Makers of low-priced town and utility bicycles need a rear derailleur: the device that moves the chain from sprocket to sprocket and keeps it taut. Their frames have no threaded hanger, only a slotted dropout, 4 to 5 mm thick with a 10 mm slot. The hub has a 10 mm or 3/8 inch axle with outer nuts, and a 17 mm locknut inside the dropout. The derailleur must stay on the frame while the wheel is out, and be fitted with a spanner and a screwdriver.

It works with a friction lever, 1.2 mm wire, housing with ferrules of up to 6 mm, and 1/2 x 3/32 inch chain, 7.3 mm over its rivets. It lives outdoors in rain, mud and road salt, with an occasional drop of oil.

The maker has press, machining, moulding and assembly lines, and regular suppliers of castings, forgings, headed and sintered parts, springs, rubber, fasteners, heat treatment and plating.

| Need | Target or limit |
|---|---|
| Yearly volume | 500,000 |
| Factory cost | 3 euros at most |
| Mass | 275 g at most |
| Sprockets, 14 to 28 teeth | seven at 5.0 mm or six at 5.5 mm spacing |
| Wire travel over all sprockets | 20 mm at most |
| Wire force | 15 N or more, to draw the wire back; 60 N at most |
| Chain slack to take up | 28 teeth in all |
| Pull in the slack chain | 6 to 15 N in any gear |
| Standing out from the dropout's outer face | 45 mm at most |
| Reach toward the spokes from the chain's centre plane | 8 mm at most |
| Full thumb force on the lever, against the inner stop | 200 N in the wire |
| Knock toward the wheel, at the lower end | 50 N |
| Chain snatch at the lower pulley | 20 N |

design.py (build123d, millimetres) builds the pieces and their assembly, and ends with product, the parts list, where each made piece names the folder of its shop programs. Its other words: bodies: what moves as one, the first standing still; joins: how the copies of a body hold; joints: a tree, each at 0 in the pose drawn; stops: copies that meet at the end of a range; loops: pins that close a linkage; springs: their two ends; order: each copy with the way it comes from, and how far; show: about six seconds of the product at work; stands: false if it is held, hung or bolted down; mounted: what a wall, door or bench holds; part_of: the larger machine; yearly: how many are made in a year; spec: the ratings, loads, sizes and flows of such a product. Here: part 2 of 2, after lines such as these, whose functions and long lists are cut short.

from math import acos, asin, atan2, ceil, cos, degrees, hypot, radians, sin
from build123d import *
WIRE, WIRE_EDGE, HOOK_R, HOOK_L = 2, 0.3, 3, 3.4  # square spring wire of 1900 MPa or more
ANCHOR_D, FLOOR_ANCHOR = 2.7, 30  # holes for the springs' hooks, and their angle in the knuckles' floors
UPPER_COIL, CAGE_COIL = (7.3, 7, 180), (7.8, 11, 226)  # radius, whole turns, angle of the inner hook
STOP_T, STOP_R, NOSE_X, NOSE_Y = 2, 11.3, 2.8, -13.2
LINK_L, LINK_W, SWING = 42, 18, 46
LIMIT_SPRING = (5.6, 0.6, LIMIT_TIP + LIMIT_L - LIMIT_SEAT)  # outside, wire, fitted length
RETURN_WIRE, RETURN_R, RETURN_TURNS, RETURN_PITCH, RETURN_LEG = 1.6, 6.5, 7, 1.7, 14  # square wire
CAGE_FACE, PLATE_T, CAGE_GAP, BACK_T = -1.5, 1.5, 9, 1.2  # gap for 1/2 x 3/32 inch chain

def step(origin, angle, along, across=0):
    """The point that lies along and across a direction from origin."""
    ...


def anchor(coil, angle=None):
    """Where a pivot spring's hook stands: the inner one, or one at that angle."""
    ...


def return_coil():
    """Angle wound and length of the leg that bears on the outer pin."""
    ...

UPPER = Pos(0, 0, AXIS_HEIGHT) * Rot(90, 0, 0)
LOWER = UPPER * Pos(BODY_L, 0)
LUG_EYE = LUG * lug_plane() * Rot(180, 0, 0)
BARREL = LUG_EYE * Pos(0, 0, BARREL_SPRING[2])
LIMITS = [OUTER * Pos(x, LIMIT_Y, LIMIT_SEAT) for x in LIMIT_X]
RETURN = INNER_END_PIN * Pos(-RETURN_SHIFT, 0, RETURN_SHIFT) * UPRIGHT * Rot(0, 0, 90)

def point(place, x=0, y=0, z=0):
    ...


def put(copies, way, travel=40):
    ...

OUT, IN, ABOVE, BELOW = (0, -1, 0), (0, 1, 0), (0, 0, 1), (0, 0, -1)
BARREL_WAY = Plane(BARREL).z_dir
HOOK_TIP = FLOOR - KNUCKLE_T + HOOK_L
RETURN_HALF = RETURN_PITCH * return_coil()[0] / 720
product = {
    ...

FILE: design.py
    "springs": [
        {"copy": "Upper spring-1", "from": ["claw", point(UPPER, *anchor(UPPER_COIL), STOP_T - HOOK_L)],
         "to": ["upper knuckle", point(UPPER, *anchor(UPPER_COIL, FLOOR_ANCHOR), HOOK_TIP)]},
        {"copy": "Cage spring-1", "from": ["cage", point(LOWER, *anchor(CAGE_COIL), CAGE_FACE - HOOK_L)],
         "to": ["lower knuckle", point(LOWER, *anchor(CAGE_COIL, 180 - FLOOR_ANCHOR), HOOK_TIP)]},
        {"copy": "Return spring-1", "from": ["inner link", point(RETURN, RETURN_R, RETURN_LEG, -RETURN_HALF)],
         "to": ["lower knuckle", point(RETURN, *step((0, 0), -return_coil()[0], RETURN_R, -return_coil()[1]), RETURN_HALF)]},
        {"copy": "Barrel spring-1", "from": ["upper knuckle", point(LUG_EYE)], "to": ["barrel", point(BARREL)]},
        *[{"copy": f"Limit spring-{n}", "from": ["outer link", point(place)], "to": [body, point(place, z=LIMIT_SPRING[2])]}
          for n, place, body in zip((1, 2), LIMITS, ("low screw", "high screw"))],
    ],
    # Pivots and pulleys are greased; each pivot is wound over its stop and pressed home against its spring
    "order": [
        put("Claw-1", OUT), put("Stop plate-1", OUT), put("Upper shaft-1", OUT), put("Claw nut-1", IN), put("Claw screw-1", OUT),
        {"group": "linkage", "steps": [
            put("Upper knuckle-1", OUT), put("Pivot bush-1", IN), put("Housing stop-1", BELOW),
            {"group": "outer link", "steps": [
                put("Outer link-1", OUT), put("Cable bolt-1", ABOVE), put("Cable washer-1", BELOW), put("Plain washer-1", BELOW),
                put("Cable nut-1", BELOW)]},
            put("Inner link-1", IN), put("Return spring-1", OUT), put("@outer link", OUT), put("Long pin-1, Long pin-2", ABOVE),
            {"group": "lower knuckle", "steps": [put("Lower knuckle-1", OUT), put("Pivot bush-2", IN)]},
            put("@lower knuckle", (1, 0, 0)), put("Short pin-1, Short pin-2", ABOVE),
            put("Limit spring-1, Limit spring-2", OUT), put("Limit screw-1, Limit screw-2", OUT),
            put("Barrel spring-1", BARREL_WAY), put("Barrel adjuster-1", BARREL_WAY)]},
        put("Upper spring-1", OUT), put("@linkage", OUT), put("E-ring-1", (-1, 0, 0), 15),
        {"group": "cage", "steps": [
            put("Outer plate-1", OUT), put("Cage shaft-1, Stop pin-1, Stop pin-2", OUT), put("Dust cap-1, Dust cap-3", IN),
            put("Pulley bush-1, Pulley bush-2", IN), put("Guide pulley-1, Tension pulley-1", IN), put("Dust cap-2, Dust cap-4", IN),
            put("Inner plate-1", IN), put("Pulley bolt-1, Pulley bolt-2", OUT), put("Cage spring-1", OUT)]},
        put("@cage", IN), put("E-ring-2", (1, 0, 0), 15), put("Cap-1, Cap-2", OUT),
    ],
    "show": [
        {"move": {"cage": 10, "pivot": 46, "guide": 180, "tension": -180}, "seconds": 1},
        {"move": {"shift": SWING, "cage": 65, "pivot": 60, "guide": 720, "tension": -720}, "seconds": 2.2},
        {"move": {"shift": 0, "cage": -25, "pivot": 35, "guide": 1260, "tension": -1260}, "seconds": 2.2},
        {"move": {"cage": 0, "pivot": 0, "guide": 1440, "tension": -1440}, "seconds": 0.8},
    ],
    "spec": {
        "size": [149, 50, 125],
        "grams": 267,
        "loads": [{"joint": "shift", "newton_metres": 3.8},  # 200 N in the wire: a thumb's full force against the low stop
                  # The housing's push; the wire's equal pull on the link, which keeps it off the pivot, is left out
                  {"on": "Barrel adjuster-1", "newtons": 200, "way": list(-BARREL_WAY)},
                  {"on": "Lower knuckle-1", "newtons": 50, "way": IN},  # a knock from the side
                  {"on": "Tension pulley-1", "newtons": 20, "way": [1, 0, 0]}],
    },
    "stands": False,
    "mounted": ["Claw-1"],  # under the hub's axle nut; the claw screw only keeps it on the frame while the wheel is out
    "part_of": "bicycle",
}
